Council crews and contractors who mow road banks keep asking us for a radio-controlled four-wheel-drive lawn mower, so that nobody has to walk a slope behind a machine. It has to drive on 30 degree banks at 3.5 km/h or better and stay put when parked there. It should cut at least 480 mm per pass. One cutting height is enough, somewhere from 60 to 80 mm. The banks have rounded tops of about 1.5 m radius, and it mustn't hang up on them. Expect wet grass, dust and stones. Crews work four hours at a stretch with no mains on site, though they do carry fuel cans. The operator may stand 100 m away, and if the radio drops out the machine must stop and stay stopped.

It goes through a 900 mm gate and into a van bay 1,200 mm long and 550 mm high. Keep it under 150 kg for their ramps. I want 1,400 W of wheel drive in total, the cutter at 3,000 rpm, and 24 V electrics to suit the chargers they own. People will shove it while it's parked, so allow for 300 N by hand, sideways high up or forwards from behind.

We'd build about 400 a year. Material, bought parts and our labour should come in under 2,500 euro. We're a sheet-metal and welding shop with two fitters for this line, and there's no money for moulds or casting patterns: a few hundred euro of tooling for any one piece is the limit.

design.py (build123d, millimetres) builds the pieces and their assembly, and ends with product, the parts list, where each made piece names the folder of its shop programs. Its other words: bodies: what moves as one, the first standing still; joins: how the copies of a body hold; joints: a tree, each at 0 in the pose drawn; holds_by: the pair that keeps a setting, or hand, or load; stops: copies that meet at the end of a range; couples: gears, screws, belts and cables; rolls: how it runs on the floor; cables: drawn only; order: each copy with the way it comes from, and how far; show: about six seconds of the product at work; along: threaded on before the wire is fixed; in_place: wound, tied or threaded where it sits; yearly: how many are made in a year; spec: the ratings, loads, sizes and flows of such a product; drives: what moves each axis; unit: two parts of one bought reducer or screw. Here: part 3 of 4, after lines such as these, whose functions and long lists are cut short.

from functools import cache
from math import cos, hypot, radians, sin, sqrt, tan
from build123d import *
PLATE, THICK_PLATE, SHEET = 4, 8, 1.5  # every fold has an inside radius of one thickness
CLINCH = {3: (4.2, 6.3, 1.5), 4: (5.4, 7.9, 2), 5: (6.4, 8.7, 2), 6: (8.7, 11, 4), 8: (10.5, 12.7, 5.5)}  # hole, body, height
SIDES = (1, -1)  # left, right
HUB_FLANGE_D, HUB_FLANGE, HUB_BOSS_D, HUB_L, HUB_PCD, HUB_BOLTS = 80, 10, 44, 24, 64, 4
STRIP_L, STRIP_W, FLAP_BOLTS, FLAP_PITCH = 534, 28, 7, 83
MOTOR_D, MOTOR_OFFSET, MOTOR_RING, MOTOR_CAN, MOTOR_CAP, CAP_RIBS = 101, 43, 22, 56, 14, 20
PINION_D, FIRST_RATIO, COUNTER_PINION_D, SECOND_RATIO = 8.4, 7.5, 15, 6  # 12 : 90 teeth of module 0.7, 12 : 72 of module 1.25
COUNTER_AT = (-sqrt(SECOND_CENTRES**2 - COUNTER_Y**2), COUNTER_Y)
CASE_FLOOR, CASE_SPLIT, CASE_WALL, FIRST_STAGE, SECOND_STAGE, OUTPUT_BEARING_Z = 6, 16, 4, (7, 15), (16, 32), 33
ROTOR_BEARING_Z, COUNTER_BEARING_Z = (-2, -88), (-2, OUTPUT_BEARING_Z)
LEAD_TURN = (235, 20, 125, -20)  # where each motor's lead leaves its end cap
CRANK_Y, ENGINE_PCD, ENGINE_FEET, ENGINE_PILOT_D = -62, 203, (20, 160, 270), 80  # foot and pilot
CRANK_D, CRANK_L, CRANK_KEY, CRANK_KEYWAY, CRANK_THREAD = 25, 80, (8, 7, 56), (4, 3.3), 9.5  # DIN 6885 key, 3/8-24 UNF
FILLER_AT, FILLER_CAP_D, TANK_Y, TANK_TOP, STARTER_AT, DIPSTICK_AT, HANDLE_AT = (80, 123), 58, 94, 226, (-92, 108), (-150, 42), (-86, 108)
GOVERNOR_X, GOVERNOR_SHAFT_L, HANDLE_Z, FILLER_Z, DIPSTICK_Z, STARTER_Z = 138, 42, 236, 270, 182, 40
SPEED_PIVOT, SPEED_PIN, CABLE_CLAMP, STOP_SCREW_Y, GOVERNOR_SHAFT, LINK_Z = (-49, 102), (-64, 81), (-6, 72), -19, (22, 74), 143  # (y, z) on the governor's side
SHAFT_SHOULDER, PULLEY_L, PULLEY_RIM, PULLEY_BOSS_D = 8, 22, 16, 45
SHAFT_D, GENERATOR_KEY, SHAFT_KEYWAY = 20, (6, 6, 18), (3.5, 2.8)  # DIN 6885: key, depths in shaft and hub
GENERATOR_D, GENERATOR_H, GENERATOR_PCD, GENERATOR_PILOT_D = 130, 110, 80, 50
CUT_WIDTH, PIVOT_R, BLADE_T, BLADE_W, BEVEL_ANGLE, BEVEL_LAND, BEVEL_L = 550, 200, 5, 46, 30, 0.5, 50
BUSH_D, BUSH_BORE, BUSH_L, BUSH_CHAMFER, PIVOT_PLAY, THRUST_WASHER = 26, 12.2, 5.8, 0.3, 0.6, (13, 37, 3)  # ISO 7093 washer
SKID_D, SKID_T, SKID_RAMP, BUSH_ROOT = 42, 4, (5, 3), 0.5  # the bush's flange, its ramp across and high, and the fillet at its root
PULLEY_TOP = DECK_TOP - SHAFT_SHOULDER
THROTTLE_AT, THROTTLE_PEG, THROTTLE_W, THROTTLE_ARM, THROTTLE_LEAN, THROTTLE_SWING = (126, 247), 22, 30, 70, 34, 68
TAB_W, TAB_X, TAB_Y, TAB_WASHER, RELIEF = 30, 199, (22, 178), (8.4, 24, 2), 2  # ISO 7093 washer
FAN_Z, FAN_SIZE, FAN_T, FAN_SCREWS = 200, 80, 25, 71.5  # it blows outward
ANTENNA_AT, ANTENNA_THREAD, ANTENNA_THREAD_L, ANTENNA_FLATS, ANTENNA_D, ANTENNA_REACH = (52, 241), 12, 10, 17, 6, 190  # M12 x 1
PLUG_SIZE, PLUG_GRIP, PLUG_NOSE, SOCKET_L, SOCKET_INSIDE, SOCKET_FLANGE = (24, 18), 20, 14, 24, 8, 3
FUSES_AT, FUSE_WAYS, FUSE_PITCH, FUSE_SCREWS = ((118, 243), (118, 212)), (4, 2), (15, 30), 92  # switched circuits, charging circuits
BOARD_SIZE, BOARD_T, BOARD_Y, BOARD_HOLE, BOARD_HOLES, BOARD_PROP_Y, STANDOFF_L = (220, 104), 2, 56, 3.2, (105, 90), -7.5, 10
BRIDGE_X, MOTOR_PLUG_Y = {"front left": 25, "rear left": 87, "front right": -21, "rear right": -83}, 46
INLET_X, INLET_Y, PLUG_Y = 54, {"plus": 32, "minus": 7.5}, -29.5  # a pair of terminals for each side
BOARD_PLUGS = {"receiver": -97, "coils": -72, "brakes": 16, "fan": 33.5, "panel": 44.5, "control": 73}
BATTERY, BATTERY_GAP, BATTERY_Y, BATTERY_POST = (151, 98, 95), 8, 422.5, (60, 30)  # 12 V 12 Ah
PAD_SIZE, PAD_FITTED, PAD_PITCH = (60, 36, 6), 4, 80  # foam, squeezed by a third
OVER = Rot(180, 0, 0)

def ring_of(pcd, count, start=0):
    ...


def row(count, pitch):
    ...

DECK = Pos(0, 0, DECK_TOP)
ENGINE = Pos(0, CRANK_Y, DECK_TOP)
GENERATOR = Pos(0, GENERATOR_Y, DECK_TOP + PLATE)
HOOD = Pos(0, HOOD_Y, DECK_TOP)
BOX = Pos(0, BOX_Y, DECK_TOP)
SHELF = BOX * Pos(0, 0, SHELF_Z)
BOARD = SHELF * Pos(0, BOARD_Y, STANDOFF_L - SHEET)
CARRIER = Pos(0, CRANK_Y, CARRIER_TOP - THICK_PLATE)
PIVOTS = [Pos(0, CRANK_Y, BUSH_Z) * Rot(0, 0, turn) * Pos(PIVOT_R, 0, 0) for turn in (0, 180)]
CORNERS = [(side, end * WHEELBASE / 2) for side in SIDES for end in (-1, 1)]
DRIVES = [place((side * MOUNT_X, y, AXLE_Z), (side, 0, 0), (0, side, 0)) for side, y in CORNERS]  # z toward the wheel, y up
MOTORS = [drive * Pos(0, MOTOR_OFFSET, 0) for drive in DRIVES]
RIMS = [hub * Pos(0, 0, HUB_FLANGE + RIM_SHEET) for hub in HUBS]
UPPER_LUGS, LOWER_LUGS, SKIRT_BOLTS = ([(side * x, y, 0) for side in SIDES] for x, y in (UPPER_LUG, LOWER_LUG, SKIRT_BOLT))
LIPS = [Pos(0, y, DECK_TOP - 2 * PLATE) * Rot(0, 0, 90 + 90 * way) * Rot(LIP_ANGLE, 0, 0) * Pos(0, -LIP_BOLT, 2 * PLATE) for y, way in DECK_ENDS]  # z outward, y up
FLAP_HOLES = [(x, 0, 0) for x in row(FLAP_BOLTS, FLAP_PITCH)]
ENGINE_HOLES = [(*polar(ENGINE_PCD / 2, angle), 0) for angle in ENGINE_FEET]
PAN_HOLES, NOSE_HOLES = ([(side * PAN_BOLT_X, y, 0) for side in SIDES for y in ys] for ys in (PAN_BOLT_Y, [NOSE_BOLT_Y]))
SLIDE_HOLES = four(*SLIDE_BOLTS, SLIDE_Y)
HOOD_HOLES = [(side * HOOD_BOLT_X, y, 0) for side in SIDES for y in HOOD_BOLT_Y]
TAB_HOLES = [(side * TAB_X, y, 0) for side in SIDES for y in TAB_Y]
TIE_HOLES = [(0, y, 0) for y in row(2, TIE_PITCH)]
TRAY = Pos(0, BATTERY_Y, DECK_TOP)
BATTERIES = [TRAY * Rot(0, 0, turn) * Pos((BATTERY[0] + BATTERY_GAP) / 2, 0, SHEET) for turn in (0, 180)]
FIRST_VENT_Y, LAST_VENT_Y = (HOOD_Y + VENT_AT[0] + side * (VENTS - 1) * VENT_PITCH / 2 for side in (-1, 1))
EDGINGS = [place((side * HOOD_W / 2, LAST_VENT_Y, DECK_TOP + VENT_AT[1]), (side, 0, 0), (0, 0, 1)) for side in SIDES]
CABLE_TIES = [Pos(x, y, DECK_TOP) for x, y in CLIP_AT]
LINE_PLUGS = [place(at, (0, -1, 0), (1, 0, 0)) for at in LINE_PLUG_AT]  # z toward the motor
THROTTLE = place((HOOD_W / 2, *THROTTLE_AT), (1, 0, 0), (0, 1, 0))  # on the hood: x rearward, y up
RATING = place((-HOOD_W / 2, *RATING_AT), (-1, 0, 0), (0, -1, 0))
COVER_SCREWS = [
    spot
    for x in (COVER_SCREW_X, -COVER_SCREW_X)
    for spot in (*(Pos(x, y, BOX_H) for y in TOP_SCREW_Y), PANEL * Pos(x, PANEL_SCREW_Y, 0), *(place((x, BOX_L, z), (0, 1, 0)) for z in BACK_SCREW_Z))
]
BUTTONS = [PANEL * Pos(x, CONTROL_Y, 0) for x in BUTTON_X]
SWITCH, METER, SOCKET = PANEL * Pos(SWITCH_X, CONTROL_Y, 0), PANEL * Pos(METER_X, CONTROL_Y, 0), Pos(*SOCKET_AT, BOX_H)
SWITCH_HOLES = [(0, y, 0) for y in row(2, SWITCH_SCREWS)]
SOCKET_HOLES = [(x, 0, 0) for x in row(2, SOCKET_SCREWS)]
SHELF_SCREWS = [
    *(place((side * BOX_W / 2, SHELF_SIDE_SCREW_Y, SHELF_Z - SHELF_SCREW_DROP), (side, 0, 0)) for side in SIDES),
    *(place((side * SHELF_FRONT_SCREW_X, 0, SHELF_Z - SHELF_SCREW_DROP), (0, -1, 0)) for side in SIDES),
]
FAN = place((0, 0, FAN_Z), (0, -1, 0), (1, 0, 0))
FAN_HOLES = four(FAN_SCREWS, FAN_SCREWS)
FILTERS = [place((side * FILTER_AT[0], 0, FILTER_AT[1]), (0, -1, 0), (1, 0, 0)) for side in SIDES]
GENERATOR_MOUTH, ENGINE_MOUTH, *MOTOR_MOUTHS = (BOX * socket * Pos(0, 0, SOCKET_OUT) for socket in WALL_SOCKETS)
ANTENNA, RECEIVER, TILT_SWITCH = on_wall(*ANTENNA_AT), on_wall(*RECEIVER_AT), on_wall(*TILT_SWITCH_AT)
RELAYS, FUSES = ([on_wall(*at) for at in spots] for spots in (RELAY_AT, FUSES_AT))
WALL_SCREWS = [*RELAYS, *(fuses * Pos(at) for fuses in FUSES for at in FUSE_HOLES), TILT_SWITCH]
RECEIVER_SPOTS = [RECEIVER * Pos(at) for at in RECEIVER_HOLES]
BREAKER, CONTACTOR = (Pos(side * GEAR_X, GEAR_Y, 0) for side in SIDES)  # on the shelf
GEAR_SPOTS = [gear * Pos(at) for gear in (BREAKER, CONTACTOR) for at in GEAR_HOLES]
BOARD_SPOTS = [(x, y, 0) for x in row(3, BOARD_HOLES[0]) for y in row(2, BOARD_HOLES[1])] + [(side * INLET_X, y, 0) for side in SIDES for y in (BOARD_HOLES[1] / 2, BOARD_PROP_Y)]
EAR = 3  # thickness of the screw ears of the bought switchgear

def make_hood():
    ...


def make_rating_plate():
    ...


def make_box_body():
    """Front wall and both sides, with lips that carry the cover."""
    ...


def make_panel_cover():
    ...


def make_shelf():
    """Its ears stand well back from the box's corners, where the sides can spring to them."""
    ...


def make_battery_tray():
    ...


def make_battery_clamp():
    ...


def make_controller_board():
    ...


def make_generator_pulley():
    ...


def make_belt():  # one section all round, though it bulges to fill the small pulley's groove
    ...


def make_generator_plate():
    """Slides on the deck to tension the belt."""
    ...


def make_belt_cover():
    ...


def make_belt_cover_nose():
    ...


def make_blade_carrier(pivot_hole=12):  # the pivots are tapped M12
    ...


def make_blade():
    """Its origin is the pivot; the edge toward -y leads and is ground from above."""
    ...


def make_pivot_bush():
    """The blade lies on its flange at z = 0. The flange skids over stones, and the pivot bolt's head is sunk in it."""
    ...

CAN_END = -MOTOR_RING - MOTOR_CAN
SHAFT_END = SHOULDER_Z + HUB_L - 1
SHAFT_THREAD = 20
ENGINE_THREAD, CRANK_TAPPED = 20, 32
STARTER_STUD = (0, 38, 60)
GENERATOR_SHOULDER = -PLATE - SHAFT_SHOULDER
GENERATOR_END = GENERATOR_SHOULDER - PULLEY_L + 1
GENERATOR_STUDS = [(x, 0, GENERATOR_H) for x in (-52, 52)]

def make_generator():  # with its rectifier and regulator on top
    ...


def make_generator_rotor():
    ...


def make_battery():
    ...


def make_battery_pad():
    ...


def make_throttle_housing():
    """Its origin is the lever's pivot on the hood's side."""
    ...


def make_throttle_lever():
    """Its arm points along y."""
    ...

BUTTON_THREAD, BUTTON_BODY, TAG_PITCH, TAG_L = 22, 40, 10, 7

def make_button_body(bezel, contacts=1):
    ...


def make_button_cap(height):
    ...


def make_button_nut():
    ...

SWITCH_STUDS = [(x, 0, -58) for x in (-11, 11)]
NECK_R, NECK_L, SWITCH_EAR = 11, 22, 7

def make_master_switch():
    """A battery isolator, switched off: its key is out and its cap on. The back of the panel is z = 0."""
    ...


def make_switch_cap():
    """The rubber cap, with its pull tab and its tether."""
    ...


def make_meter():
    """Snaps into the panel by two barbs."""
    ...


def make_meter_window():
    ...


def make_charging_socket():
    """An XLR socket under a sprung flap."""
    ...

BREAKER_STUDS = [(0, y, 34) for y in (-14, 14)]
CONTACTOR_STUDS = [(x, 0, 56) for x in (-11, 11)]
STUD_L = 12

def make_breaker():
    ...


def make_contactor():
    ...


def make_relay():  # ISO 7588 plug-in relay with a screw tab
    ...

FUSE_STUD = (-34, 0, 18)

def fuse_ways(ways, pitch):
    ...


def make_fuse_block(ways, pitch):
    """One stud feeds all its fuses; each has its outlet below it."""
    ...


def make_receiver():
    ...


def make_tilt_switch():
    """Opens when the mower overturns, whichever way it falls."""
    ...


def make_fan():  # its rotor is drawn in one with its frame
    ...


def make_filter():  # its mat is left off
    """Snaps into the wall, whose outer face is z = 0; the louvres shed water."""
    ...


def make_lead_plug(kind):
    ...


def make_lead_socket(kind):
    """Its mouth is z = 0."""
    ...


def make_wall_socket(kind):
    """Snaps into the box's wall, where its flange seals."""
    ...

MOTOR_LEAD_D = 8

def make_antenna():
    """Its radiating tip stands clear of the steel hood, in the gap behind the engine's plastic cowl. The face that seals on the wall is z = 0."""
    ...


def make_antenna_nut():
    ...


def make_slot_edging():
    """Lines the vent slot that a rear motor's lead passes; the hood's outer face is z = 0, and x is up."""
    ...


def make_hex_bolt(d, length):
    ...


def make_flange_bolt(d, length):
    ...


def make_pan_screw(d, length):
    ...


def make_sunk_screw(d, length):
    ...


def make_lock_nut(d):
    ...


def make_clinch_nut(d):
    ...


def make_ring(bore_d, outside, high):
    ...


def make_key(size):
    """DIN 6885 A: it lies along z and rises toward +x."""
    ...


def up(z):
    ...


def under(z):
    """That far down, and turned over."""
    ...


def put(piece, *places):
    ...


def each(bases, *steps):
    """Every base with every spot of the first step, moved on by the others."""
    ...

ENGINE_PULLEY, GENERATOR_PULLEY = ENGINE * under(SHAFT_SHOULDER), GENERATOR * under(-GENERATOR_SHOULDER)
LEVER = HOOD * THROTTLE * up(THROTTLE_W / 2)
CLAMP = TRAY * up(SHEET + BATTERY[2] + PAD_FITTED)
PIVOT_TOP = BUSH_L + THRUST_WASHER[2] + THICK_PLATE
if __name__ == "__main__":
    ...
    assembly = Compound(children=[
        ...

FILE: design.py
        CARRIER * make_blade_carrier(),  # Blade carrier-1
        *put(make_hex_bolt(8, 16), *each([CARRIER], ring_of(HUB_PCD, HUB_BOLTS), OVER)),  # Carrier bolt, thread lock
        *put(make_blade(), *PIVOTS),  # Blade
        *put(make_pivot_bush(), *PIVOTS),  # Pivot bush
        *put(make_ring(*THRUST_WASHER), *each(PIVOTS, [up(BUSH_L)])),  # Thrust washer
        *put(make_sunk_screw(12, 40), *each(PIVOTS, [under(SKID_T)])),  # Pivot bolt
        *put(make_lock_nut(12), *each(PIVOTS, [up(PIVOT_TOP)])),  # Pivot nut
        GENERATOR * up(-PLATE) * make_generator_plate(),  # Generator plate-1
        GENERATOR * make_generator(),  # Generator-1
        GENERATOR * make_generator_rotor(),  # Generator rotor-1
        *put(make_flange_bolt(6, 16), *each([GENERATOR], ring_of(GENERATOR_PCD, 4, 45), under(PLATE))),  # Generator bolt, thread lock
        *put(make_flange_bolt(8, 20), *each([DECK], SLIDE_HOLES, up(PLATE))),  # Tension bolt
        *put(make_clinch_nut(8), *each([DECK], SLIDE_HOLES, under(PLATE))),  # Tension nut
        GENERATOR * Pos(SHAFT_D / 2 - SHAFT_KEYWAY[0], 0, (GENERATOR_SHOULDER + GENERATOR_END) / 2) * make_key(GENERATOR_KEY),  # Generator key-1
        GENERATOR_PULLEY * make_generator_pulley(),  # Generator pulley-1
        Pos(0, CRANK_Y, PULLEY_TOP - PULLEY_RIM / 2) * make_belt(),  # V-belt-1
        DECK * up(-PLATE) * make_belt_cover(),  # Belt cover-1
        DECK * up(-PLATE) * make_belt_cover_nose(),  # Belt cover nose-1
        *put(make_flange_bolt(6, 12), *each([DECK], PAN_HOLES + NOSE_HOLES, under(PLATE + SHEET))),  # Belt cover bolt, thread lock
        HOOD * make_hood(),  # Hood-1
        *put(make_flange_bolt(8, 20), *each([HOOD], HOOD_HOLES, up(SHEET))),  # Hood bolt
        *put(make_clinch_nut(8), *each([HOOD], HOOD_HOLES, under(PLATE))),  # Hood nut
        *put(make_slot_edging(), *EDGINGS),  # Slot edging
        HOOD * RATING * make_rating_plate(),  # Rating plate-1
        HOOD * THROTTLE * make_throttle_housing(),  # Throttle housing-1
        LEVER * Rot(0, 0, -THROTTLE_LEAN) * make_throttle_lever(),  # Throttle lever-1
        HOOD * THROTTLE * up(THROTTLE_W) * make_hex_bolt(6, 40),  # Throttle bolt-1
        HOOD * THROTTLE * under(SHEET) * make_lock_nut(6),  # Throttle nut-1
        BOX * make_box_body(),  # Box body-1
        *put(make_ring(*TAB_WASHER), *each([BOX], TAB_HOLES, up(SHEET))),  # Box washer
        *put(make_flange_bolt(8, 20), *each([BOX], TAB_HOLES, up(SHEET + TAB_WASHER[2]))),  # Box bolt
        *put(make_clinch_nut(8), *each([BOX], TAB_HOLES, under(PLATE))),  # Box nut
        *put(make_clinch_nut(5), *each([BOX], COVER_SCREWS, under(2 * SHEET)), *each([BOX], WALL_SCREWS, under(SHEET))),  # Box clinch nut
        SHELF * make_shelf(),  # Shelf-1
        *put(make_clinch_nut(5), *each([BOX], SHELF_SCREWS, under(2 * SHEET)), *each([SHELF], GEAR_SPOTS, under(SHEET))),  # Shelf clinch nut
        *put(make_flange_bolt(5, 8), *each([BOX], SHELF_SCREWS)),  # Shelf screw
        *put(make_ring(3, CLINCH[3][0], STANDOFF_L), *each([BOARD], BOARD_SPOTS, up(-STANDOFF_L))),  # Standoff
        BOARD * make_controller_board(),  # Controller board-1
        *put(make_pan_screw(3, 8), *each([BOARD], BOARD_SPOTS, up(BOARD_T))),  # Board screw
        SHELF * BREAKER * make_breaker(),  # Circuit breaker-1
        SHELF * CONTACTOR * make_contactor(),  # Contactor-1

        BOX * RELAYS[0] * make_relay(),  # Starter relay-1
        BOX * RELAYS[1] * make_relay(),  # Ignition relay-1
        BOX * FUSES[0] * make_fuse_block(FUSE_WAYS[0], FUSE_PITCH[0]),  # Fuse block-1
        BOX * FUSES[1] * make_fuse_block(FUSE_WAYS[1], FUSE_PITCH[1]),  # Charge fuse block-1
        *put(make_pan_screw(5, 8), *each([SHELF], GEAR_SPOTS, up(EAR)), *each([BOX], WALL_SCREWS, up(EAR))),  # Switchgear screw
        BOX * RECEIVER * make_receiver(),  # Radio receiver-1
        BOX * TILT_SWITCH * make_tilt_switch(),  # Tilt switch-1
        *put(make_clinch_nut(3), *each([BOX], RECEIVER_SPOTS, under(SHEET)), *each([BOX * SOCKET], SOCKET_HOLES, under(SHEET))),  # Small clinch nut
        *put(make_pan_screw(3, 8), *each([BOX], RECEIVER_SPOTS, up(EAR))),  # Receiver screw
        BOX * FAN * make_fan(),  # Fan-1
        *put(make_clinch_nut(4), *each([BOX * FAN], FAN_HOLES, under(SHEET))),  # Fan clinch nut
        *put(make_pan_screw(4, 30), *each([BOX * FAN], FAN_HOLES, up(FAN_T))),  # Fan screw
        *put(make_filter(), *each([BOX], FILTERS)),  # Filter grille
        GENERATOR_MOUTH * make_wall_socket("Generator"),  # Generator socket-1
        GENERATOR_MOUTH * make_lead_plug("Generator"),  # Generator plug-1
        ENGINE_MOUTH * make_wall_socket("Engine"),  # Engine socket-1
        ENGINE_MOUTH * make_lead_plug("Engine"),  # Engine plug-1
        *put(make_wall_socket("Motor"), *MOTOR_MOUTHS),  # Motor socket
        *put(make_lead_socket("Motor"), *LINE_PLUGS),  # Line socket
        *put(make_lead_plug("Motor"), *MOTOR_MOUTHS, *LINE_PLUGS),  # Motor plug
        BOX * ANTENNA * under(SHEET) * make_antenna(),  # Antenna-1
        BOX * ANTENNA * make_antenna_nut(),  # Antenna nut-1
        TRAY * make_battery_tray(),  # Battery tray-1
        *put(make_battery(), *BATTERIES),  # Battery
        CLAMP * make_battery_clamp(),  # Battery clamp-1
        *put(make_battery_pad(), *each([CLAMP], [(x, 0, 0) for x in row(2, PAD_PITCH)], OVER)),  # Battery pad
        *put(make_ring(6.2, BATTERY_GAP, BATTERY[2] + PAD_FITTED), *each([TRAY], TIE_HOLES, up(SHEET))),  # Tie bolt sleeve
        *put(make_hex_bolt(6, 120), *each([CLAMP], TIE_HOLES, up(PLATE))),  # Tie bolt
        *put(make_clinch_nut(6), *each([TRAY], TIE_HOLES, under(PLATE))),  # Tie nut
        BOX * make_panel_cover(),  # Panel cover-1
        *put(make_flange_bolt(5, 8), *each([BOX], COVER_SCREWS)),  # Cover screw
        BOX * SWITCH * up(-SHEET) * make_master_switch(),  # Master switch-1
        BOX * SWITCH * up(NECK_L - SHEET) * make_switch_cap(),  # Switch cap-1
        *put(make_pan_screw(5, 16), *each([BOX * SWITCH], SWITCH_HOLES)),  # Switch screw
        *put(make_lock_nut(5), *each([BOX * SWITCH], SWITCH_HOLES, under(SHEET + SWITCH_EAR))),  # Switch nut
        BOX * BUTTONS[0] * make_button_body(10),  # Start button-1
        BOX * BUTTONS[0] * up(2) * make_button_cap(8),  # Start button cap-1
        BOX * BUTTONS[1] * make_button_body(10, 2),  # Stop button-1
        BOX * BUTTONS[1] * up(2) * make_button_cap(8),  # Stop button cap-1
        BOX * BUTTONS[2] * make_button_body(6),  # Pilot lamp-1
        BOX * BUTTONS[2] * up(2) * make_button_cap(10),  # Pilot lamp lens-1
        *put(make_button_nut(), *each([BOX], BUTTONS, under(SHEET))),  # Button nut
        BOX * METER * make_meter(),  # Battery meter-1
        BOX * METER * make_meter_window(),  # Meter window-1
        BOX * SOCKET * make_charging_socket(),  # Charging socket-1
        *put(make_pan_screw(3, 8), *each([BOX * SOCKET], SOCKET_HOLES, up(EAR))),  # Socket screw
    ])


# ---------------------------------------------------------------- product


def copies(name, count, first=1):
    return [f"{name}-{k}" for k in range(first, first + count)]


def made(folder, material, finish):
    return {"folder": folder, "material": material, "finish": finish}


def unit(name, material, finish, grams, **more):
    return {"bought": name, "material": material, "finish": finish, "grams": grams, **more}


def thread(d, pitch, start, end, male=False):
    return {"male": male, "d": d, "pitch": pitch, "from": list(start), "to": list(end)}


def tapped(d, pitch, places, z0, z1):
    return [thread(d, pitch, (x, y, z0), (x, y, z1)) for x, y, _ in places]


def flange_bolt(d, length):
    pitch = {5: 0.8, 6: 1, 8: 1.25}[d]
    return {"bought": f"DIN6921 M{d}x{length} flange bolt 8.8", "material": "bolt steel 23MnB4", "finish": "zinc steel", "threads": [thread(d, pitch, (0, 0, 0), (0, 0, -length), True)]}


def point_on(where, at=(0, 0, 0)):
    return (where * Pos(at)).position


def xyz(where, at=(0, 0, 0)):
    return [round(v, 2) for v in point_on(where, at)]


def way(spot, along=(0, 0, 1)):
    return [round(a - b, 4) for a, b in zip((spot * Pos(along)).position, spot.position)]


def step(names, direction, travel=60):
    return {"put": [names] if isinstance(names, str) else list(names), "from": list(direction), "travel": travel}


def path(names, *moves):
    return {"put": names, "path": [list(move) for move in moves]}


def both_sides(name, count, outward=1, travel=60):
    """The left half of the copies from the left, the right half from the right."""
    return [step(copies(name, count // 2, 1 + k * count // 2), (side * outward, 0, 0), travel) for k, side in enumerate(SIDES)]


def along_axes(names, spots, travel=40):
    """Each copy along its own z axis; those of one direction in one step."""
    ways = {}
    for name, spot in zip(names, spots):
        ways.setdefault(tuple(way(spot)), []).append(name)
    return [step(group, direction, travel) for direction, group in ways.items()]


BLACK, RED, YELLOW_ZINC = "#2b2c2f paint", "#d5141e paint", "#b89a4e metal"
STEEL, STRONG_STEEL, SHEET_STEEL = "mild steel S235", "structural steel S355", "steel DC01"
ENGINE_UNIT = "Rato RV225 vertical-shaft petrol engine, 224 cc, 9 hp, 24 V electric start"
GEARMOTOR = "brushed DC motor 24 V 350 W 2700 rpm with spring-applied brake 2 N m, 24 V 10 W, two-stage spur gearbox 45:1 and suppression capacitors"
WHEEL = "tiller wheel 3.50-8 with tyre, tube and steel rim"
GENERATOR_UNIT = "permanent-magnet generator 28 V 1000 W with rectifier and regulator"
THROTTLE_UNIT = "friction throttle control with Bowden cable"
MASTER_SWITCH = "battery isolator switch 24 V 100 A with rubber cap"
START_BUTTON, STOP_BUTTON, LAMP = "push button 22 mm, green, 24 V 5 A", "latching stop button 22 mm, red, 1 NC + 1 NO, 24 V 5 A", "pilot lamp 22 mm, green, LED 24 V 0.5 W"
METER_UNIT = "LCD battery meter 24 V"
WHEELS = ("front left", "rear left", "front right", "rear right")
UP, DOWN, FRONT, REAR = (0, 0, 1), (0, 0, -1), (0, -1, 0), (0, 1, 0)
ENGINE_PARTS = ["Crankcase-1", "Crankshaft-1", *copies("Main bearing 6206", 2), "Engine shroud-1", "Intake cover-1", "Valve cover-1", "Spark plug cap-1", "Spark plug shield-1", "Air filter-1", "Muffler-1", "Muffler guard-1", "Fuel tank-1", "Fuel cap-1", "Dipstick-1", "Starter handle-1", "Starter motor-1", "Governor plate-1", "Speed linkage-1", "Governor arm-1"]
GEARMOTOR_PARTS = ("Gear case", "Gear cover", "Motor can", "Motor end cap", "Armature", "Brake", "Brake disc", "Countershaft", "Output shaft", "Inner bearing 6203", "Output bearing 6006", "Lip seal")
OUTWARD = [(side, 0, 0) for side, _ in CORNERS]
POLES = {"Motor": "2 x 40 A and 2 x 5 A", "Generator": "2 x 50 A", "Engine": "2 x 50 A and 1 x 5 A"}
WALL_PAIRS = [(f"{kind} plug-{k}", f"{kind} socket-{k}") for kind, count in (("Generator", 1), ("Engine", 1), ("Motor", 4)) for k in range(1, count + 1)]
LINE_PAIRS = list(zip(copies("Motor plug", 2, 5), copies("Line socket", 2)))
UNDER_DECK_NUTS = [*copies("Guard nut", 8), *(nut for name in ("Tension nut", "Hood nut", "Box nut") for nut in copies(name, 4)), *copies("Tie nut", 2)]


def cable(d, finish, *corners):
    """A cable that follows these corners and takes each in as wide a bend as its legs allow."""
    corners = [Vector(corner) for corner in corners]
    legs = [b - a for a, b in zip(corners, corners[1:])]
    room = [min(leg.length / (1 if k in (0, len(legs) - 1) else 2) - 1, 12 * d) for k, leg in enumerate(legs)]
    through = [(corners[0], legs[0])]
    for k, corner in enumerate(corners[1:-1]):
        setback = min(room[k : k + 2])
        through += [(corner + leg.normalized() * setback * sign, leg) for leg, sign in ((legs[k], -1), (legs[k + 1], 1))]
    through.append((corners[-1], legs[-1]))
    return {"d": d, "finish": finish, "through": [["frame", [round(v, 1) for v in at], [round(v, 3) for v in along.normalized()]] for at, along in through]}


def box_cable(d, finish, start, *rest):
    """A cable in the box; the corners between its ends are measured from the box's front wall on the deck."""
    return cable(d, finish, start, *(point_on(BOX, at) for at in rest[:-1]), rest[-1])


def poles(mouth, z):
    """The two large poles of a plug or socket, and the place of the small ones."""
    return [point_on(mouth, (x, y, z)) for x, y in ((-6, -2), (6, -2), (0, 4))]


PLUS_WIRE, MINUS_WIRE, SIGNAL_WIRE = "red plastic", "black rubber", "dark grey plastic"
MAIN_D, HEAVY_D, CORE_D, TWIN_D, WIRE_D, COAX_D, BOWDEN_D = 7, 5, 4, 3.5, 2.5, 1.8, 5  # 16, 6, 4, 2 x 0.5 and 1 mm2
TERMINAL_H, PLUG_H = 10, 6
(PLUS_POST, LINK_LEFT), (MINUS_POST, LINK_RIGHT) = (
    [point_on(battery, (BATTERY_POST[0], sign * side * BATTERY_POST[1], BATTERY[2] + 6)) for sign in (-1, 1)] for battery, side in zip(BATTERIES, SIDES)
)
BREAKER_OUT, BREAKER_IN = (point_on(SHELF * BREAKER * up(STUD_L), at) for at in BREAKER_STUDS)
CONTACTOR_IN, CONTACTOR_OUT = (point_on(SHELF * CONTACTOR * up(STUD_L), at) for at in CONTACTOR_STUDS)
CONTACTOR_COIL = point_on(SHELF * CONTACTOR, (0, -22, 20))
SWITCH_OUT, SWITCH_IN = (point_on(BOX * SWITCH * up(-SHEET), at) for at in SWITCH_STUDS)
GENERATOR_MINUS, GENERATOR_PLUS = (point_on(GENERATOR * up(14), at) for at in GENERATOR_STUDS)
STARTER_PLUS, ENGINE_EARTH, MAGNETO = point_on(ENGINE * Pos(*STARTER_AT, STARTER_Z), STARTER_STUD), point_on(ENGINE, (-70, STARTER_AT[1] + 12, STARTER_Z - 5)), point_on(ENGINE, (-93, 0, 110))
(LEFT_PLUS, LEFT_MINUS), (RIGHT_PLUS, RIGHT_MINUS) = ([point_on(BOARD, (side * INLET_X, y, BOARD_T + TERMINAL_H)) for y in INLET_Y.values()] for side in SIDES)
BRIDGE = {name: [point_on(BOARD, (x + dx, MOTOR_PLUG_Y, BOARD_T + TERMINAL_H)) for dx in row(2, 7.2)] for name, x in BRIDGE_X.items()}  # XT60
PLUG = {name: point_on(BOARD, (x, PLUG_Y, BOARD_T + PLUG_H)) for name, x in BOARD_PLUGS.items()}
MOUTH = dict(zip(("generator", "engine", "front left", "front right", "rear left", "rear right"), (GENERATOR_MOUTH, ENGINE_MOUTH, *MOTOR_MOUTHS)))
INNER, OUTER = ({name: poles(mouth, z) for name, mouth in MOUTH.items()} for z in (-SOCKET_L, PLUG_GRIP))
STARTER_PINS, IGNITION_PINS = ([point_on(BOX * relay, (x, 42, 17)) for x in row(3, 8)] for relay in RELAYS)  # contact, coil, contact
SWITCHED_STUD, BATTERY_STUD = (point_on(BOX * fuses * up(10), FUSE_STUD) for fuses in FUSES)
(KEY_FUSE, SAFE_FUSE, METER_FUSE, STARTER_FUSE), (CHARGER_FUSE, GENERATOR_FUSE) = (
    [point_on(BOX * fuses, (x, 9, FUSE_STUD[2])) for x in fuse_ways(ways, pitch)] for fuses, ways, pitch in zip(FUSES, FUSE_WAYS, FUSE_PITCH)
)
START_TAG, LAMP_TAG = (point_on(BOX * button, (TAG_PITCH / 2, 0, -BUTTON_BODY - TAG_L)) for button in BUTTONS[::2])
STOP_NO, STOP_NC = ([point_on(BOX * BUTTONS[1], (x, y, -BUTTON_BODY - TAG_L)) for x in row(2, TAG_PITCH)] for y in row(2, TAG_PITCH))
METER_TAGS = [point_on(BOX * METER, (x, 0, -18)) for x in (-6, 6)]
SOCKET_TAGS = [point_on(BOX * SOCKET, (x, 0, -22)) for x in (-5, 5)]
LEAD_BOSS = {name: point_on(motor * Rot(0, 0, turn), (0, MOTOR_D / 2 + 4, CAN_END - 6)) for name, motor, turn in zip(WHEELS, MOTORS, LEAD_TURN)}

# Supply rails
#   Battery, 24 V 12 Ah: two batteries in series. Generator (28 V 36 A, 50 A fuse) and charging socket (5 A fuse) hang on the charge fuse block,
#     on the battery's side of the 100 A breaker: breaker and master switch each cut off both sources, and the generator always has the battery.
#     The battery is a buffer, kept at the generator's constant voltage; it gives what the wheels take over 36 A.
#   Drive, 24 V 76 A (140 A for seconds): from the master switch through the contactor to the board's two plus terminals, and back from its two minus terminals.
#   Switched, on the fuse block: KEY 3 A, for controller, gate drivers, receiver, fan and lamp; SAFE 5 A, through the stop button and the receiver's relay, for every coil;
#     the meter 1 A; the starter 40 A. Each fuse block is fed by 16 mm2.
#   On the board: 12 V 0.5 A for the gate drivers; 5 V 0.2 A for the controller, the shunt amplifiers and the receiver with its relay.
# Loads
#   Wheel motors, 19 A rated and 35 A peak: each has its own H-bridge, shunt and XT60 plug, and a lead of 2 x 4 and 2 x 0.5 mm2 with a coded plug.
#     The controller holds each to 35 A, derates it by its heat, and slows down when braking lifts the drive rail over 30 V. They have no encoders.
#     The firmware is not part of this design.
#   Brakes, 0.42 A each (plug BRAKES): springs set them unless the board holds them off. Each holds 90 N m at its wheel; a bank of 30 degrees asks 29.
#   Contactor's coil 0.25 A, starter and ignition relays' coils 0.08 A each (plug COILS). The starter's current returns through the crankcase's earth lead.
#   Magneto: earthed by the ignition relay's resting contact, unless the board holds the relay in.
#   Stop button: its opening contact breaks SAFE (plug SAFE KEY), so the brakes set and contactor and relays drop; its closing contact earths the magneto.
#     Neither needs the controller, and releasing the button starts nothing.
#   Receiver's relay: SAFE runs from the stop button over the board to this relay and back, in the receiver's lead of five 0.35 mm2 cores, before it reaches any coil.
#     The relay drops out on lost signal, or when the tilt switch cuts the receiver's 5 V, and stays out until reset by hand.
#   Start button and pilot lamp (plug PANEL), fan (FAN), receiver (RECEIVER).
# The leads to the panel hang in loops over the batteries, so that the cover comes off with them on.
# Ring lugs, blade receptacles and the housings of the board's plugs are left off, and a thin twin lead is one cable
CABLES = [
    # Battery and drive rail
    box_cable(MAIN_D, PLUS_WIRE, LINK_LEFT, (139, 182, 128), (-139, 182, 128), LINK_RIGHT),
    box_cable(MAIN_D, PLUS_WIRE, PLUS_POST, (156, 122, 188), BREAKER_IN),
    box_cable(MAIN_D, PLUS_WIRE, SWITCH_IN, (141, 169, 138), (48, 174, 142), (62, 117, 199), (113, 67, 205), BREAKER_OUT),
    box_cable(MAIN_D, PLUS_WIRE, SWITCH_OUT, (105, 150, 142), (-111, 154, 146), (-162, 115, 212), CONTACTOR_IN),
    box_cable(MAIN_D, PLUS_WIRE, CONTACTOR_OUT, (-55, 90, 209), RIGHT_PLUS),
    box_cable(MAIN_D, PLUS_WIRE, CONTACTOR_OUT, (-95, 70, 222), (52, 88, 220), LEFT_PLUS),
    box_cable(MAIN_D, MINUS_WIRE, RIGHT_MINUS, (-61, 66, 194), (-135, 125, 181), MINUS_POST),
    box_cable(MAIN_D, MINUS_WIRE, LEFT_MINUS, (46, 76, 183), (19, 141, 169), (-127, 132, 144), MINUS_POST),
    # Wheel motors and brakes
    cable(MOTOR_LEAD_D, MINUS_WIRE, LEAD_BOSS["front left"], (211, -266, 166), (136, -195, 169), (136, -112, 169), (140, -76, 194), point_on(LINE_PLUGS[0], (0, 0, PLUG_GRIP))),
    cable(MOTOR_LEAD_D, MINUS_WIRE, LEAD_BOSS["front right"], (-212, -266, 166), (-157, -195, 169), (-157, -100, 169), (-128, -20, 169), point_on(LINE_PLUGS[1], (0, 0, PLUG_GRIP))),
    cable(MOTOR_LEAD_D, MINUS_WIRE, point_on(LINE_PLUGS[0], (0, 0, -SOCKET_L)), (140, 18, 194), (128, 56, 169), (128, 160, 169), (92, 190, 342), point_on(MOUTH["front left"], (0, 0, PLUG_GRIP))),
    cable(MOTOR_LEAD_D, MINUS_WIRE, point_on(LINE_PLUGS[1], (0, 0, -SOCKET_L)), (-128, 160, 169), (-92, 190, 342), point_on(MOUTH["front right"], (0, 0, PLUG_GRIP))),
    cable(MOTOR_LEAD_D, MINUS_WIRE, LEAD_BOSS["rear left"], (220, 323, 298), (241, 285, 280), (262, 230, 232), (190, 230, 232), (140, 185, 280), (126, 195, 342), point_on(MOUTH["rear left"], (0, 0, PLUG_GRIP))),
    cable(MOTOR_LEAD_D, MINUS_WIRE, LEAD_BOSS["rear right"], (-220, 324, 297), (-242, 285, 279), (-262, 230, 232), (-190, 230, 232), (-141, 184, 280), (-126, 194, 342), point_on(MOUTH["rear right"], (0, 0, PLUG_GRIP))),
    box_cable(CORE_D, PLUS_WIRE, INNER["front left"][0], (86, 35, 179), (35, 64, 183), (21, 102, 184), BRIDGE["front left"][0]),
    box_cable(CORE_D, MINUS_WIRE, INNER["front left"][1], (98, 41, 180), (41, 71, 186), (29, 102, 184), BRIDGE["front left"][1]),
    box_cable(TWIN_D, SIGNAL_WIRE, INNER["front left"][2], (92, 22, 186), (16, 20, 193), PLUG["brakes"]),
    box_cable(CORE_D, PLUS_WIRE, INNER["front right"][0], (-98, 37, 180), (-35, 69, 189), (-25, 102, 191), BRIDGE["front right"][0]),
    box_cable(CORE_D, MINUS_WIRE, INNER["front right"][1], (-84, 29, 183), (-28, 59, 187), (-15, 100, 180), BRIDGE["front right"][1]),
    box_cable(TWIN_D, SIGNAL_WIRE, INNER["front right"][2], (-92, 32, 188), (17, 21, 184), PLUG["brakes"]),
    box_cable(CORE_D, PLUS_WIRE, INNER["rear left"][0], (120, 21, 180), (96, 48, 186), (83, 102, 186), BRIDGE["rear left"][0]),
    box_cable(CORE_D, MINUS_WIRE, INNER["rear left"][1], (132, 27, 180), (104, 48, 186), (91, 102, 186), BRIDGE["rear left"][1]),
    box_cable(TWIN_D, SIGNAL_WIRE, INNER["rear left"][2], (126, 42, 186), (17, 31, 204), PLUG["brakes"]),
    box_cable(CORE_D, PLUS_WIRE, INNER["rear right"][0], (-132, 27, 180), (-104, 48, 186), (-87, 102, 186), BRIDGE["rear right"][0]),
    box_cable(CORE_D, MINUS_WIRE, INNER["rear right"][1], (-120, 21, 180), (-96, 48, 185), (-79, 102, 184), BRIDGE["rear right"][1]),
    box_cable(TWIN_D, SIGNAL_WIRE, INNER["rear right"][2], (-126, 36, 186), (6, 28, 196), PLUG["brakes"]),
    # Generator and charging socket
    cable(HEAVY_D, PLUS_WIRE, GENERATOR_PLUS, (62, 160, 339), OUTER["generator"][1]),
    cable(HEAVY_D, MINUS_WIRE, GENERATOR_MINUS, (-48, 168, 338), (52, 196, 340), OUTER["generator"][0]),
    box_cable(HEAVY_D, PLUS_WIRE, INNER["generator"][1], (64, 44, 187), (138, 49, 204), GENERATOR_FUSE),
    box_cable(HEAVY_D, MINUS_WIRE, INNER["generator"][0], (52, 62, 180), LEFT_MINUS),
    box_cable(MAIN_D, PLUS_WIRE, BREAKER_IN, (124, 78, 213), (65, 57, 221), BATTERY_STUD),
    box_cable(WIRE_D, PLUS_WIRE, SOCKET_TAGS[1], (-91, 89, 227), (-91, 144, 153), (88, 138, 165), (108, 56, 203), CHARGER_FUSE),
    box_cable(WIRE_D, MINUS_WIRE, SOCKET_TAGS[0], (-101, 89, 228), (-101, 150, 170), (-20, 165, 135), (-130, 140, 120), MINUS_POST),
    # Starter and magneto
    box_cable(MAIN_D, PLUS_WIRE, CONTACTOR_IN, (-140, 58, 245), (60, 58, 245), SWITCHED_STUD),
    box_cable(HEAVY_D, PLUS_WIRE, STARTER_FUSE, (148, 73, 236), (-54, 56, 206), STARTER_PINS[2]),
    box_cable(HEAVY_D, PLUS_WIRE, STARTER_PINS[0], (-70, 51, 210), (-59, 47, 165), INNER["engine"][0]),
    cable(HEAVY_D, PLUS_WIRE, OUTER["engine"][0], (-64, 190, 340), (-92, 130, 262), STARTER_PLUS),
    cable(HEAVY_D, MINUS_WIRE, OUTER["engine"][1], (-52, 205, 340), (-78, 130, 300), (-72, 100, 197), ENGINE_EARTH),
    box_cable(HEAVY_D, MINUS_WIRE, INNER["engine"][1], (-52, 62, 180), RIGHT_MINUS),
    cable(WIRE_D, MINUS_WIRE, OUTER["engine"][2], (-58, 190, 346), (-130, 100, 290), (-128, -55, 272), MAGNETO),
    box_cable(WIRE_D, MINUS_WIRE, INNER["engine"][2], (-58, 26, 186), (-88, 35, 203), IGNITION_PINS[2]),
    box_cable(WIRE_D, MINUS_WIRE, IGNITION_PINS[0], (-104, 45, 203), (-64, 58, 190), RIGHT_MINUS),
    box_cable(WIRE_D, MINUS_WIRE, STOP_NO[0], (20, 120, 194), (27, 158, 149), (-68, 135, 172), (-87, 58, 204), IGNITION_PINS[2]),
    box_cable(WIRE_D, MINUS_WIRE, STOP_NO[1], (29, 118, 193), (23, 171, 148), (74, 137, 154), (60, 69, 182), LEFT_MINUS),
    # Controls
    box_cable(WIRE_D, PLUS_WIRE, KEY_FUSE, (102, 45, 234), (75, 26, 192), PLUG["control"]),
    box_cable(WIRE_D, PLUS_WIRE, SAFE_FUSE, (117, 57, 234), (95, 136, 163), (33, 158, 151), (31, 123, 184), STOP_NC[1]),
    box_cable(WIRE_D, PLUS_WIRE, STOP_NC[0], (19, 126, 187), (19, 156, 140), (81, 133, 164), (72, 28, 195), PLUG["control"]),
    box_cable(WIRE_D, PLUS_WIRE, METER_TAGS[1], (-90, 142, 204), (-90, 170, 160), (95, 146, 176), (131, 55, 233), METER_FUSE),
    box_cable(WIRE_D, MINUS_WIRE, METER_TAGS[0], (-102, 142, 204), (-101, 171, 162), (-31, 170, 138), (-131, 145, 124), MINUS_POST),
    box_cable(TWIN_D, SIGNAL_WIRE, START_TAG, (80, 123, 190), (77, 169, 137), (3, 137, 161), (44, 27, 196), PLUG["panel"]),
    box_cable(TWIN_D, SIGNAL_WIRE, LAMP_TAG, (-20, 120, 188), (-20, 165, 151), (-71, 134, 166), (44, 29, 210), PLUG["panel"]),
    box_cable(TWIN_D, SIGNAL_WIRE, CONTACTOR_COIL, (-142, 22, 155), (-110, 21, 172), (-72, 26, 172), PLUG["coils"]),
    box_cable(TWIN_D, SIGNAL_WIRE, STARTER_PINS[1], (-60, 43, 203), (-71, 26, 169), PLUG["coils"]),
    box_cable(TWIN_D, SIGNAL_WIRE, IGNITION_PINS[1], (-96, 31, 202), (-72, 26, 162), PLUG["coils"]),
    box_cable(TWIN_D, SIGNAL_WIRE, point_on(BOX * FAN, (0, -12, 0)), (0, 25, 188), (33, 26, 182), PLUG["fan"]),
    box_cable(TWIN_D, SIGNAL_WIRE, point_on(BOX * RECEIVER, (6, 15, 15)), (-144, 34, 207), (-98, 27, 194), PLUG["receiver"]),
    box_cable(TWIN_D, SIGNAL_WIRE, point_on(BOX * TILT_SWITCH, (0, 21, 15)), (-123.5, 30, 224), (-150, 30, 224), point_on(BOX * RECEIVER, (0, -4, 15))),
    box_cable(COAX_D, SIGNAL_WIRE, point_on(BOX * RECEIVER, (6, -15, 15)), (-144, 36, 237), (52, 36, 241), point_on(BOX * ANTENNA * up(ANTENNA_THREAD_L - SHEET))),
    # Throttle
    cable(
        BOWDEN_D, MINUS_WIRE, point_on(HOOD * THROTTLE, (-50, -20, THROTTLE_W / 2)), (241, 166, 385), (241, 131, 310), (250, 131, 245), (250, FIRST_VENT_Y, 190),
        (200, FIRST_VENT_Y, 190), (120, FIRST_VENT_Y - 20, 196), (122, 70, 202), (145, -30, 228), point_on(ENGINE, (GOVERNOR_X + 7, CABLE_CLAMP[0] + 4, CABLE_CLAMP[1])),
    ),
]

product = {
    "name": "Radio-controlled four-wheel-drive lawn mower",
    "yearly": 400,
    "pieces": {
        "Deck": made("deck", STEEL, BLACK),  # its four corner seams are MIG welded from both sides, the ends boxed, before the clinch nuts go in
        "Motor bracket": {**made("motor_bracket", STEEL, BLACK), "threads": tapped(8, 1.25, UPPER_LUGS, THICK_PLATE, 0)},
        "Flap": made("flap", "rubber EPDM", "black rubber"),
        "Flap strip": made("flap_strip", STEEL, BLACK),
        "Guard rail": made("guard_rail", STEEL, BLACK),
        "Cross tube": made("cross_tube", STEEL, BLACK),
        "Guard foot": made("guard_foot", STEEL, BLACK),
        "Hood": made("hood", SHEET_STEEL, RED),
        "Rating plate": made("rating_plate", "aluminium 5052-H32", "black paint"),  # its print is left off
        "Box body": made("box_body", SHEET_STEEL, BLACK),
        "Panel cover": made("panel_cover", SHEET_STEEL, RED),
        "Shelf": made("shelf", "galvanised steel DX51D", "zinc steel"),
        "Battery tray": made("battery_tray", SHEET_STEEL, BLACK),
        "Battery clamp": made("battery_clamp", STEEL, BLACK),
        "Controller board": made("controller_board", "FR4", "green plastic"),
        "Wheel hub": {**made("wheel_hub", "steel C45", "zinc steel"), "threads": tapped(8, 1.25, ring_of(HUB_PCD, HUB_BOLTS), HUB_FLANGE, 0)},
        "Hub washer": made("hub_washer", STRONG_STEEL, YELLOW_ZINC),
        "Cutter washer": made("cutter_washer", STRONG_STEEL, "zinc steel"),
        "Cutter hub": {**made("cutter_hub", "steel C45", "zinc steel"), "threads": tapped(8, 1.25, ring_of(HUB_PCD, HUB_BOLTS), 0, HUB_FLANGE)},
        "Engine pulley": made("engine_pulley", "steel C45", "zinc steel"),
        "Generator pulley": made("generator_pulley", "steel C45", "zinc steel"),
        "Generator plate": made("generator_plate", STEEL, BLACK),
        "Belt cover": made("belt_cover", SHEET_STEEL, BLACK),
        "Belt cover nose": made("belt_cover_nose", SHEET_STEEL, BLACK),
        "Blade carrier": made("blade_carrier", STRONG_STEEL, BLACK),
        "Blade": made("blade", "alloy steel 42CrMo4", "blackened steel"),
        "Pivot bush": made("pivot_bush", "alloy steel 42CrMo4", "blackened steel"),
        "Tyre": unit(WHEEL, "rubber NR", "black rubber", 2600),
        "Inner tube": unit(WHEEL, "rubber NR", "black rubber", 300),
        "Rim": unit(WHEEL, SHEET_STEEL, "white paint", 1700),
        "Gear case": unit(GEARMOTOR, "aluminium A380", "aluminium", 520),
        "Gear cover": unit(GEARMOTOR, "aluminium A380", "aluminium", 205),
        "Motor can": unit(GEARMOTOR, STEEL, "black paint", 900),
        "Motor end cap": unit(GEARMOTOR, "aluminium A380", "aluminium", 220),
        "Armature": unit(GEARMOTOR, "electrical steel M400-50A", "copper", 1400),
        "Brake": unit(GEARMOTOR, STEEL, "zinc steel", 480),
        "Brake disc": unit(GEARMOTOR, "phenolic laminate", "brown plastic", 15),
        "Countershaft": unit(GEARMOTOR, "case-hardening steel 16MnCr5", "steel", 230),
        "Output shaft": unit(GEARMOTOR, "case-hardening steel 16MnCr5", "steel", 765, threads=[thread(8, 1.25, (0, 0, SHAFT_END), (0, 0, SHAFT_END - SHAFT_THREAD))]),
        **{name: unit(GEARMOTOR, "bearing steel 100Cr6", "steel", 19) for name in ("Armature bearing 6000", "Countershaft bearing 6000")},
        "Inner bearing 6203": unit(GEARMOTOR, "bearing steel 100Cr6", "steel", 65),
        "Output bearing 6006": unit(GEARMOTOR, "bearing steel 100Cr6", "steel", 116),
        "Lip seal": unit(GEARMOTOR, "rubber NBR", "black rubber", 7),
        "Crankcase": unit(ENGINE_UNIT, "aluminium A380", "#5c5d60 metal", 7400, threads=tapped(8, 1.25, ENGINE_HOLES, 0, ENGINE_THREAD)),
        "Crankshaft": unit(ENGINE_UNIT, "steel C45", "steel", 4600, threads=[thread(CRANK_THREAD, 1.058, (0, 0, -CRANK_L), (0, 0, CRANK_TAPPED - CRANK_L))]),
        "Main bearing 6206": unit(ENGINE_UNIT, "bearing steel 100Cr6", "steel", 200),
        "Engine shroud": unit(ENGINE_UNIT, "PP-GF30", "black plastic", 800),
        "Intake cover": unit(ENGINE_UNIT, "PP-GF30", "black plastic", 300),
        "Valve cover": unit(ENGINE_UNIT, SHEET_STEEL, "zinc steel", 130),
        "Spark plug cap": unit(ENGINE_UNIT, "silicone", "black rubber", 25),
        "Spark plug shield": unit(ENGINE_UNIT, "stainless steel 304", "chrome", 25),
        "Air filter": unit(ENGINE_UNIT, "PP", "black plastic", 350),
        "Muffler": unit(ENGINE_UNIT, SHEET_STEEL, "black paint", 900),
        "Muffler guard": unit(ENGINE_UNIT, SHEET_STEEL, "black paint", 300),
        "Fuel tank": unit(ENGINE_UNIT, "HDPE", "black plastic", 1150),  # full
        "Fuel cap": unit(ENGINE_UNIT, "PA6", "black plastic", 40),
        "Dipstick": unit(ENGINE_UNIT, "PA6", "#f2a51a plastic", 25),
        "Starter handle": unit(ENGINE_UNIT, "PP", "black plastic", 25),
        "Starter motor": unit(ENGINE_UNIT, STEEL, "black paint", 1100),
        "Governor plate": unit(ENGINE_UNIT, SHEET_STEEL, "#8f9078 metal", 130),
        "Speed linkage": unit(ENGINE_UNIT, STEEL, "zinc steel", 30),
        "Governor arm": unit(ENGINE_UNIT, STEEL, "zinc steel", 30),
        "Generator": unit(GENERATOR_UNIT, "aluminium A380", "black paint", 3000, threads=tapped(6, 1, ring_of(GENERATOR_PCD, 4, 45), 0, 14)),
        "Generator rotor": unit(GENERATOR_UNIT, "steel C45", "steel", 1900, threads=[thread(8, 1.25, (0, 0, GENERATOR_END), (0, 0, GENERATOR_END + SHAFT_THREAD))]),
        "V-belt": unit("V-belt SPZ 762", "rubber CR", "black rubber", 55),
        "Battery": unit("sealed lead-acid battery 12 V 12 Ah with M5 terminals", "ABS", "black plastic", 3900),
        "Throttle housing": unit(THROTTLE_UNIT, "PA6", "black plastic", 70),
        "Throttle lever": unit(THROTTLE_UNIT, "PA6", "#e0284a plastic", 25),
        "Master switch": unit(MASTER_SWITCH, "PA6-GF30 V0", "black plastic", 100),
        "Switch cap": unit(MASTER_SWITCH, "rubber EPDM", "black rubber", 12),
        "Start button": unit(START_BUTTON, "zinc", "chrome", 35, threads=[thread(BUTTON_THREAD, 1, (0, 0, 0), (0, 0, -16), True)]),
        "Start button cap": unit(START_BUTTON, "PC", "#0aa56e plastic", 3),
        "Stop button": unit(STOP_BUTTON, "zinc", "chrome", 35, threads=[thread(BUTTON_THREAD, 1, (0, 0, 0), (0, 0, -16), True)]),
        "Stop button cap": unit(STOP_BUTTON, "PC", "#e8402e plastic", 3),
        "Pilot lamp": unit(LAMP, "PC", "#08805a plastic", 15, threads=[thread(BUTTON_THREAD, 1, (0, 0, 0), (0, 0, -16), True)]),
        "Pilot lamp lens": unit(LAMP, "PC", "#0aa56e plastic", 3),
        "Button nut": unit("panel nut M22x1", "brass C360", "chrome", 10, threads=[thread(BUTTON_THREAD, 1, (0, 0, 0), (0, 0, 5))]),
        "Battery meter": unit(METER_UNIT, "ABS", "black plastic", 28),
        "Meter window": unit(METER_UNIT, "glass", "#aab3a8 plastic", 2),
        "Charging socket": unit("XLR charging socket 24 V 5 A with flap", "PA6", "black plastic", 25),
        "Circuit breaker": unit("circuit breaker 24 V 100 A", "bakelite", "black plastic", 130),
        "Contactor": unit("contactor 24 V 100 A, coil 24 V 6 W", "PBT-GF30 V0", "black plastic", 260),
        "Starter relay": unit("relay 24 V 70 A, coil 24 V 2 W", "PA6-GF30 V0", "black plastic", 40),
        "Ignition relay": unit("changeover relay 24 V 30 A, coil 24 V 2 W", "PA6-GF30 V0", "black plastic", 35),
        "Fuse block": unit("fuse block 24 V with a common stud and four blade fuses: 3, 5, 1 and 40 A", "PBT-GF30 V0", "black plastic", 80),
        "Charge fuse block": unit("fuse block 24 V with a common stud and two fuses: 5 and 50 A", "PBT-GF30 V0", "black plastic", 80),
        "Radio receiver": unit("2.4 GHz six-channel receiver 5 V with serial output, antenna socket and 24 V 5 A stop relay that drops out on lost signal until reset by hand", "ABS", "black plastic", 25),
        "Tilt switch": unit("damped tilt switch 24 V 1 A, opens past 60 degrees in any direction", "PA6", "black plastic", 15),
        "Fan": unit("fan 80 x 25, 24 V 2 W", "PBT-GF30", "black plastic", 80),
        "Battery pad": unit("self-adhesive EPDM foam pad 60 x 36 x 6", "foam", "black rubber", 2),
        "Tie bolt sleeve": unit("steel spacer tube 8 x 6.2 x 99", STEEL, "zinc steel", 16),
        "Filter grille": unit("snap-in filter grille 72 x 72 with mat", "ABS", "black plastic", 30),
        **{f"{kind} plug": unit(f"sealed latching plug, {poles}, coded", "PA6", "white plastic", 15) for kind, poles in POLES.items()},
        **{f"{kind} socket": unit(f"sealed snap-in panel socket, {poles}, coded", "PA6", "white plastic", 18) for kind, poles in POLES.items()},
        "Line socket": unit(f"sealed in-line socket, {POLES['Motor']}, coded", "PA6", "white plastic", 15),
        "Cable tie": unit("push-mount cable tie for a 6.5 hole in 4 plate", "PA6", "white plastic", 1),
        "Antenna": unit("2.4 GHz bulkhead whip antenna, M12 x 1, 190 long, with lead", "TPU", "black plastic", 20, threads=[thread(ANTENNA_THREAD, 1, (0, 0, 0), (0, 0, -ANTENNA_THREAD_L), True)]),
        "Antenna nut": unit("panel nut M12x1", "brass C360", "chrome", 4, threads=[thread(ANTENNA_THREAD, 1, (0, 0, 0), (0, 0, 4))]),
        "Slot edging": unit("rubber edge trim for 1.5 sheet, 130 long", "rubber EPDM", "black rubber", 1),
        "Generator key": {"bought": "DIN6885 A 6x6x18 parallel key", "material": "steel C45", "finish": "steel"},
        "Crank key": {"bought": "DIN6885 A 8x7x56 parallel key", "material": "steel C45", "finish": "steel"},
        "Box washer": {"bought": "washer ISO7093 8", "material": STEEL, "finish": "zinc steel"},
        "Thrust washer": {"bought": "hardened washer ISO7093 12", "material": "steel C45", "finish": "zinc steel"},
        "Crank bolt, thread lock": {"bought": "flange bolt 3/8-24 UNF x 1 1/4, grade 8", "material": "bolt steel 23MnB4", "finish": "zinc steel", "threads": [thread(CRANK_THREAD, 1.058, (0, 0, 0), (0, 0, -32), True)]},
        "Centre bolt, thread lock": {**flange_bolt(8, 20), "finish": YELLOW_ZINC},
        "Wheel bolt, thread lock": {"bought": "ISO4017 M8x16", "finish": YELLOW_ZINC},
        "Carrier bolt, thread lock": {"bought": "ISO4017 M8x16"},
        **{name: flange_bolt(8, 20) for name in ("Guard bolt", "Engine bolt, thread lock", "Tension bolt", "Hood bolt", "Box bolt")},
        "Bracket bolt": flange_bolt(8, 25),
        "Gearmotor bolt, thread lock": {**flange_bolt(8, 45), "finish": YELLOW_ZINC},
        "Flap bolt": flange_bolt(6, 20),
        "Generator bolt, thread lock": flange_bolt(6, 16),
        "Belt cover bolt, thread lock": flange_bolt(6, 12),
        **{name: flange_bolt(5, 8) for name in ("Cover screw", "Shelf screw")},  # with thread lock
        "Pivot bolt": {"bought": "ISO10642 M12x40"},  # class 10.9; tightened on the bush, then locked by its nut
        "Throttle bolt": {"bought": "ISO4017 M6x40", "finish": YELLOW_ZINC},
        "Tie bolt": {"bought": "ISO4017 M6x120"},  # tightened on its sleeve to 4 N m
        # Screws in plain clinch nuts and standoffs are set with medium thread lock.
        "Switchgear screw": {"bought": "ISO7045 M5x8"},
        "Switch screw": {"bought": "ISO7045 M5x16"},
        "Switch nut": {"bought": "ISO7040 M5"},
        "Fan screw": {"bought": "ISO7045 M4x30"},
        **{name: {"bought": "ISO7045 M3x8"} for name in ("Board screw", "Receiver screw", "Socket screw")},

        **{
            name: {"bought": "self-clinching lock nut M8", "material": "cold-heading steel C10C", "finish": "zinc steel", "threads": [thread(8, 1.25, (0, 0, CLINCH[8][2]), (0, 0, -0.9))]}
            for name in ("Guard nut", "Bracket nut", "Tension nut", "Hood nut", "Box nut")
        },
        "Throttle nut": {"bought": "ISO7040 M6"},
        "Pivot nut": {"bought": "ISO7040 M12"},
        **{name: {"bought": "CLINCH M6"} for name in ("Deck clinch nut", "Flap nut", "Tie nut")},
        **{name: {"bought": "CLINCH M5"} for name in ("Box clinch nut", "Shelf clinch nut")},
        "Fan clinch nut": {"bought": "CLINCH M4"},
        "Small clinch nut": {"bought": "CLINCH M3"},
        "Standoff": {"bought": "STANDOFF M3x10"},
    },
    "bodies": {
        "frame": ["Deck-1"],
        **{
            f"{name} wheel": [*(f"{piece}-{k}" for piece in ("Output shaft", "Wheel hub", "Hub washer", "Centre bolt, thread lock", "Rim", "Tyre", "Inner tube")), *copies("Wheel bolt, thread lock", HUB_BOLTS, HUB_BOLTS * (k - 1) + 1)]
            for k, name in enumerate(WHEELS, 1)
        },
        **{f"{name} countershaft": [f"Countershaft-{k}"] for k, name in enumerate(WHEELS, 1)},
        **{f"{name} armature": [f"Armature-{k}", f"Brake disc-{k}"] for k, name in enumerate(WHEELS, 1)},
        "cutter": ["Crankshaft-1", "Crank key-1", "Engine pulley-1", "Cutter hub-1", "Cutter washer-1", "Crank bolt, thread lock-1", "Blade carrier-1", *copies("Carrier bolt, thread lock", HUB_BOLTS), *copies("Pivot bush", 2), *copies("Thrust washer", 2), *copies("Pivot bolt", 2), *copies("Pivot nut", 2)],
        "blade 1": ["Blade-1"],
        "blade 2": ["Blade-2"],
        "generator": ["Generator rotor-1", "Generator key-1", "Generator pulley-1", "Hub washer-5", "Centre bolt, thread lock-5"],
        "throttle": ["Throttle lever-1"],
    },
    "joins": [
        *([f"Guard foot-{k}", f"Guard rail-{(k + 1) // 2}", "weld"] for k in range(1, 5)),  # MIG fillets
        *(["Cross tube-1", rail, "weld"] for rail in copies("Guard rail", 2)),
        *([nut, "Deck-1", "press"] for nut in copies("Deck clinch nut", 8) + copies("Flap nut", 2 * FLAP_BOLTS) + copies("Bracket nut", 16) + UNDER_DECK_NUTS),
        *([nut, "Box body-1", "press"] for nut in copies("Box clinch nut", 17) + copies("Fan clinch nut", 4) + copies("Small clinch nut", 2)),
        *([nut, "Panel cover-1", "press"] for nut in copies("Small clinch nut", 2, 3)),
        *([nut, "Shelf-1", "press"] for nut in copies("Shelf clinch nut", 8) + copies("Standoff", len(BOARD_SPOTS))),
        *([edging, "Hood-1", "snap"] for edging in copies("Slot edging", 2)),
        *([tie, "Deck-1", "snap"] for tie in copies("Cable tie", len(CABLE_TIES))),
        *([name, "Box body-1", "snap"] for name in copies("Filter grille", 2) + [socket for _, socket in WALL_PAIRS]),
        *([*pair, "snap"] for pair in WALL_PAIRS + LINE_PAIRS),
        *([pad, "Battery clamp-1", "glue"] for pad in copies("Battery pad", 2)),  # self-adhesive
        ["Battery meter-1", "Panel cover-1", "snap"],
        ["Switch cap-1", "Master switch-1", "snap"],
        ["Rating plate-1", "Hood-1", "glue"],  # self-adhesive
    ],
    "joints": [
        *({"name": f"{name} wheel", "type": "hinge", "on": "frame", "moves": f"{name} wheel", "at": xyz(rim), "axis": [1, 0, 0]} for name, rim in zip(WHEELS, RIMS)),
        *({"name": f"{name} countershaft", "type": "hinge", "on": "frame", "moves": f"{name} countershaft", "at": xyz(drive, (*COUNTER_AT, SECOND_STAGE[0])), "axis": [1, 0, 0]} for name, drive in zip(WHEELS, DRIVES)),
        *({"name": f"{name} armature", "type": "hinge", "on": "frame", "moves": f"{name} armature", "at": xyz(motor, (0, 0, ROTOR_BEARING_Z[0])), "axis": [1, 0, 0]} for name, motor in zip(WHEELS, MOTORS)),
        {"name": "cutter", "type": "hinge", "on": "frame", "moves": "cutter", "at": xyz(ENGINE), "axis": DOWN},
        *({"name": f"blade {k}", "type": "hinge", "on": "cutter", "moves": f"blade {k}", "at": xyz(pivot, (0, 0, BLADE_T / 2)), "axis": DOWN, "holds_by": "load"} for k, pivot in enumerate(PIVOTS, 1)),  # flung out by the spin; at rest a blade swings freely
        {"name": "generator", "type": "hinge", "on": "frame", "moves": "generator", "at": xyz(GENERATOR), "axis": DOWN},
        {"name": "throttle", "type": "hinge", "on": "frame", "moves": "throttle", "at": xyz(LEVER), "axis": [1, 0, 0], "range": [0, THROTTLE_SWING], "holds_by": ["Throttle lever-1", "Throttle housing-1"]},
    ],
    "stops": [{"joint": "throttle", "at": at, "between": ["Throttle lever-1", "Throttle housing-1"]} for at in (0, THROTTLE_SWING)],
    "couples": [
        *({"follows": f"{name} countershaft", "drive": f"{name} wheel", "ratio": -SECOND_RATIO, "between": [f"Countershaft-{k}", f"Output shaft-{k}"], "unit": True} for k, name in enumerate(WHEELS, 1)),
        *({"follows": f"{name} armature", "drive": f"{name} countershaft", "ratio": -FIRST_RATIO, "between": [f"Armature-{k}", f"Countershaft-{k}"], "unit": True} for k, name in enumerate(WHEELS, 1)),
        {"follows": "generator", "drive": "cutter", "between": ["Generator pulley-1", "Engine pulley-1"], "belt": "V-belt-1"},
    ],
    "drives": [
        *({"joint": f"{name} wheel", "by": [f"Motor can-{k}", f"Armature-{k}"], "rated": 48, "peak": 90, "speed": 360, "brake": True} for k, name in enumerate(WHEELS, 1)),
        {"joint": "cutter", "by": ["Crankcase-1", "Crankshaft-1"], "rated": 13, "peak": 15, "speed": 18000},  # the petrol engine: the controller only starts and stops it, the throttle sets its speed
    ],
    "rolls": {"along": FRONT, "wheels": [[f"{name} wheel", f"Tyre-{k}"] for k, name in enumerate(WHEELS, 1)]},
    "cables": CABLES,
    "order": [
        {"put": ["Deck-1"]},
        step(copies("Deck clinch nut", 8), UP),
        step(UNDER_DECK_NUTS, DOWN),
        *along_axes(copies("Flap nut", 2 * FLAP_BOLTS), each(LIPS, FLAP_HOLES, OVER)),
        *both_sides("Bracket nut", 16, -1),
        *both_sides("Motor bracket", 4),
        *both_sides("Bracket bolt", 8),
        step(copies("Cable tie", len(CABLE_TIES)), UP),
        step(ENGINE_PARTS, UP, 400),
        step(copies("Engine bolt, thread lock", 3), DOWN),
        step("Crank key-1", (1, 0, 0), 20),
        step("Engine pulley-1", DOWN, 120),
        {"group": "generator", "steps": [
            {"put": ["Generator-1", "Generator rotor-1"]},
            step("Generator plate-1", DOWN),
            step(copies("Generator bolt, thread lock", 4), DOWN),
            step("Generator key-1", (1, 0, 0), 20),
            step("Generator pulley-1", DOWN),
            step("Hub washer-5", DOWN),
            step("Centre bolt, thread lock-5", DOWN),
        ]},
        step("@generator", UP, 300),
        step(copies("Tension bolt", 4), UP),
        {"put": ["V-belt-1"], "in_place": "wound"},  # an endless belt, looped over the pulleys before the generator is drawn back and its bolts tightened
        step("Cutter hub-1", DOWN, 100),
        *(path([name], (0, 0, -10), (0, end * HUB_FLANGE_D / 2, 0), (0, 0, -120)) for name, end in (("Belt cover-1", 1), ("Belt cover nose-1", -1))),
        step(copies("Belt cover bolt, thread lock", 8), DOWN),
        step("Cutter washer-1", DOWN),
        step("Crank bolt, thread lock-1", DOWN),
        {"group": "cutter", "steps": [
            {"put": ["Blade carrier-1"]},
            step(copies("Thrust washer", 2), DOWN),
            step(copies("Blade", 2), DOWN),
            step(copies("Pivot bush", 2), DOWN),
            step(copies("Pivot bolt", 2), DOWN),
            step(copies("Pivot nut", 2), UP),
        ]},
        step("@cutter", DOWN, 100),
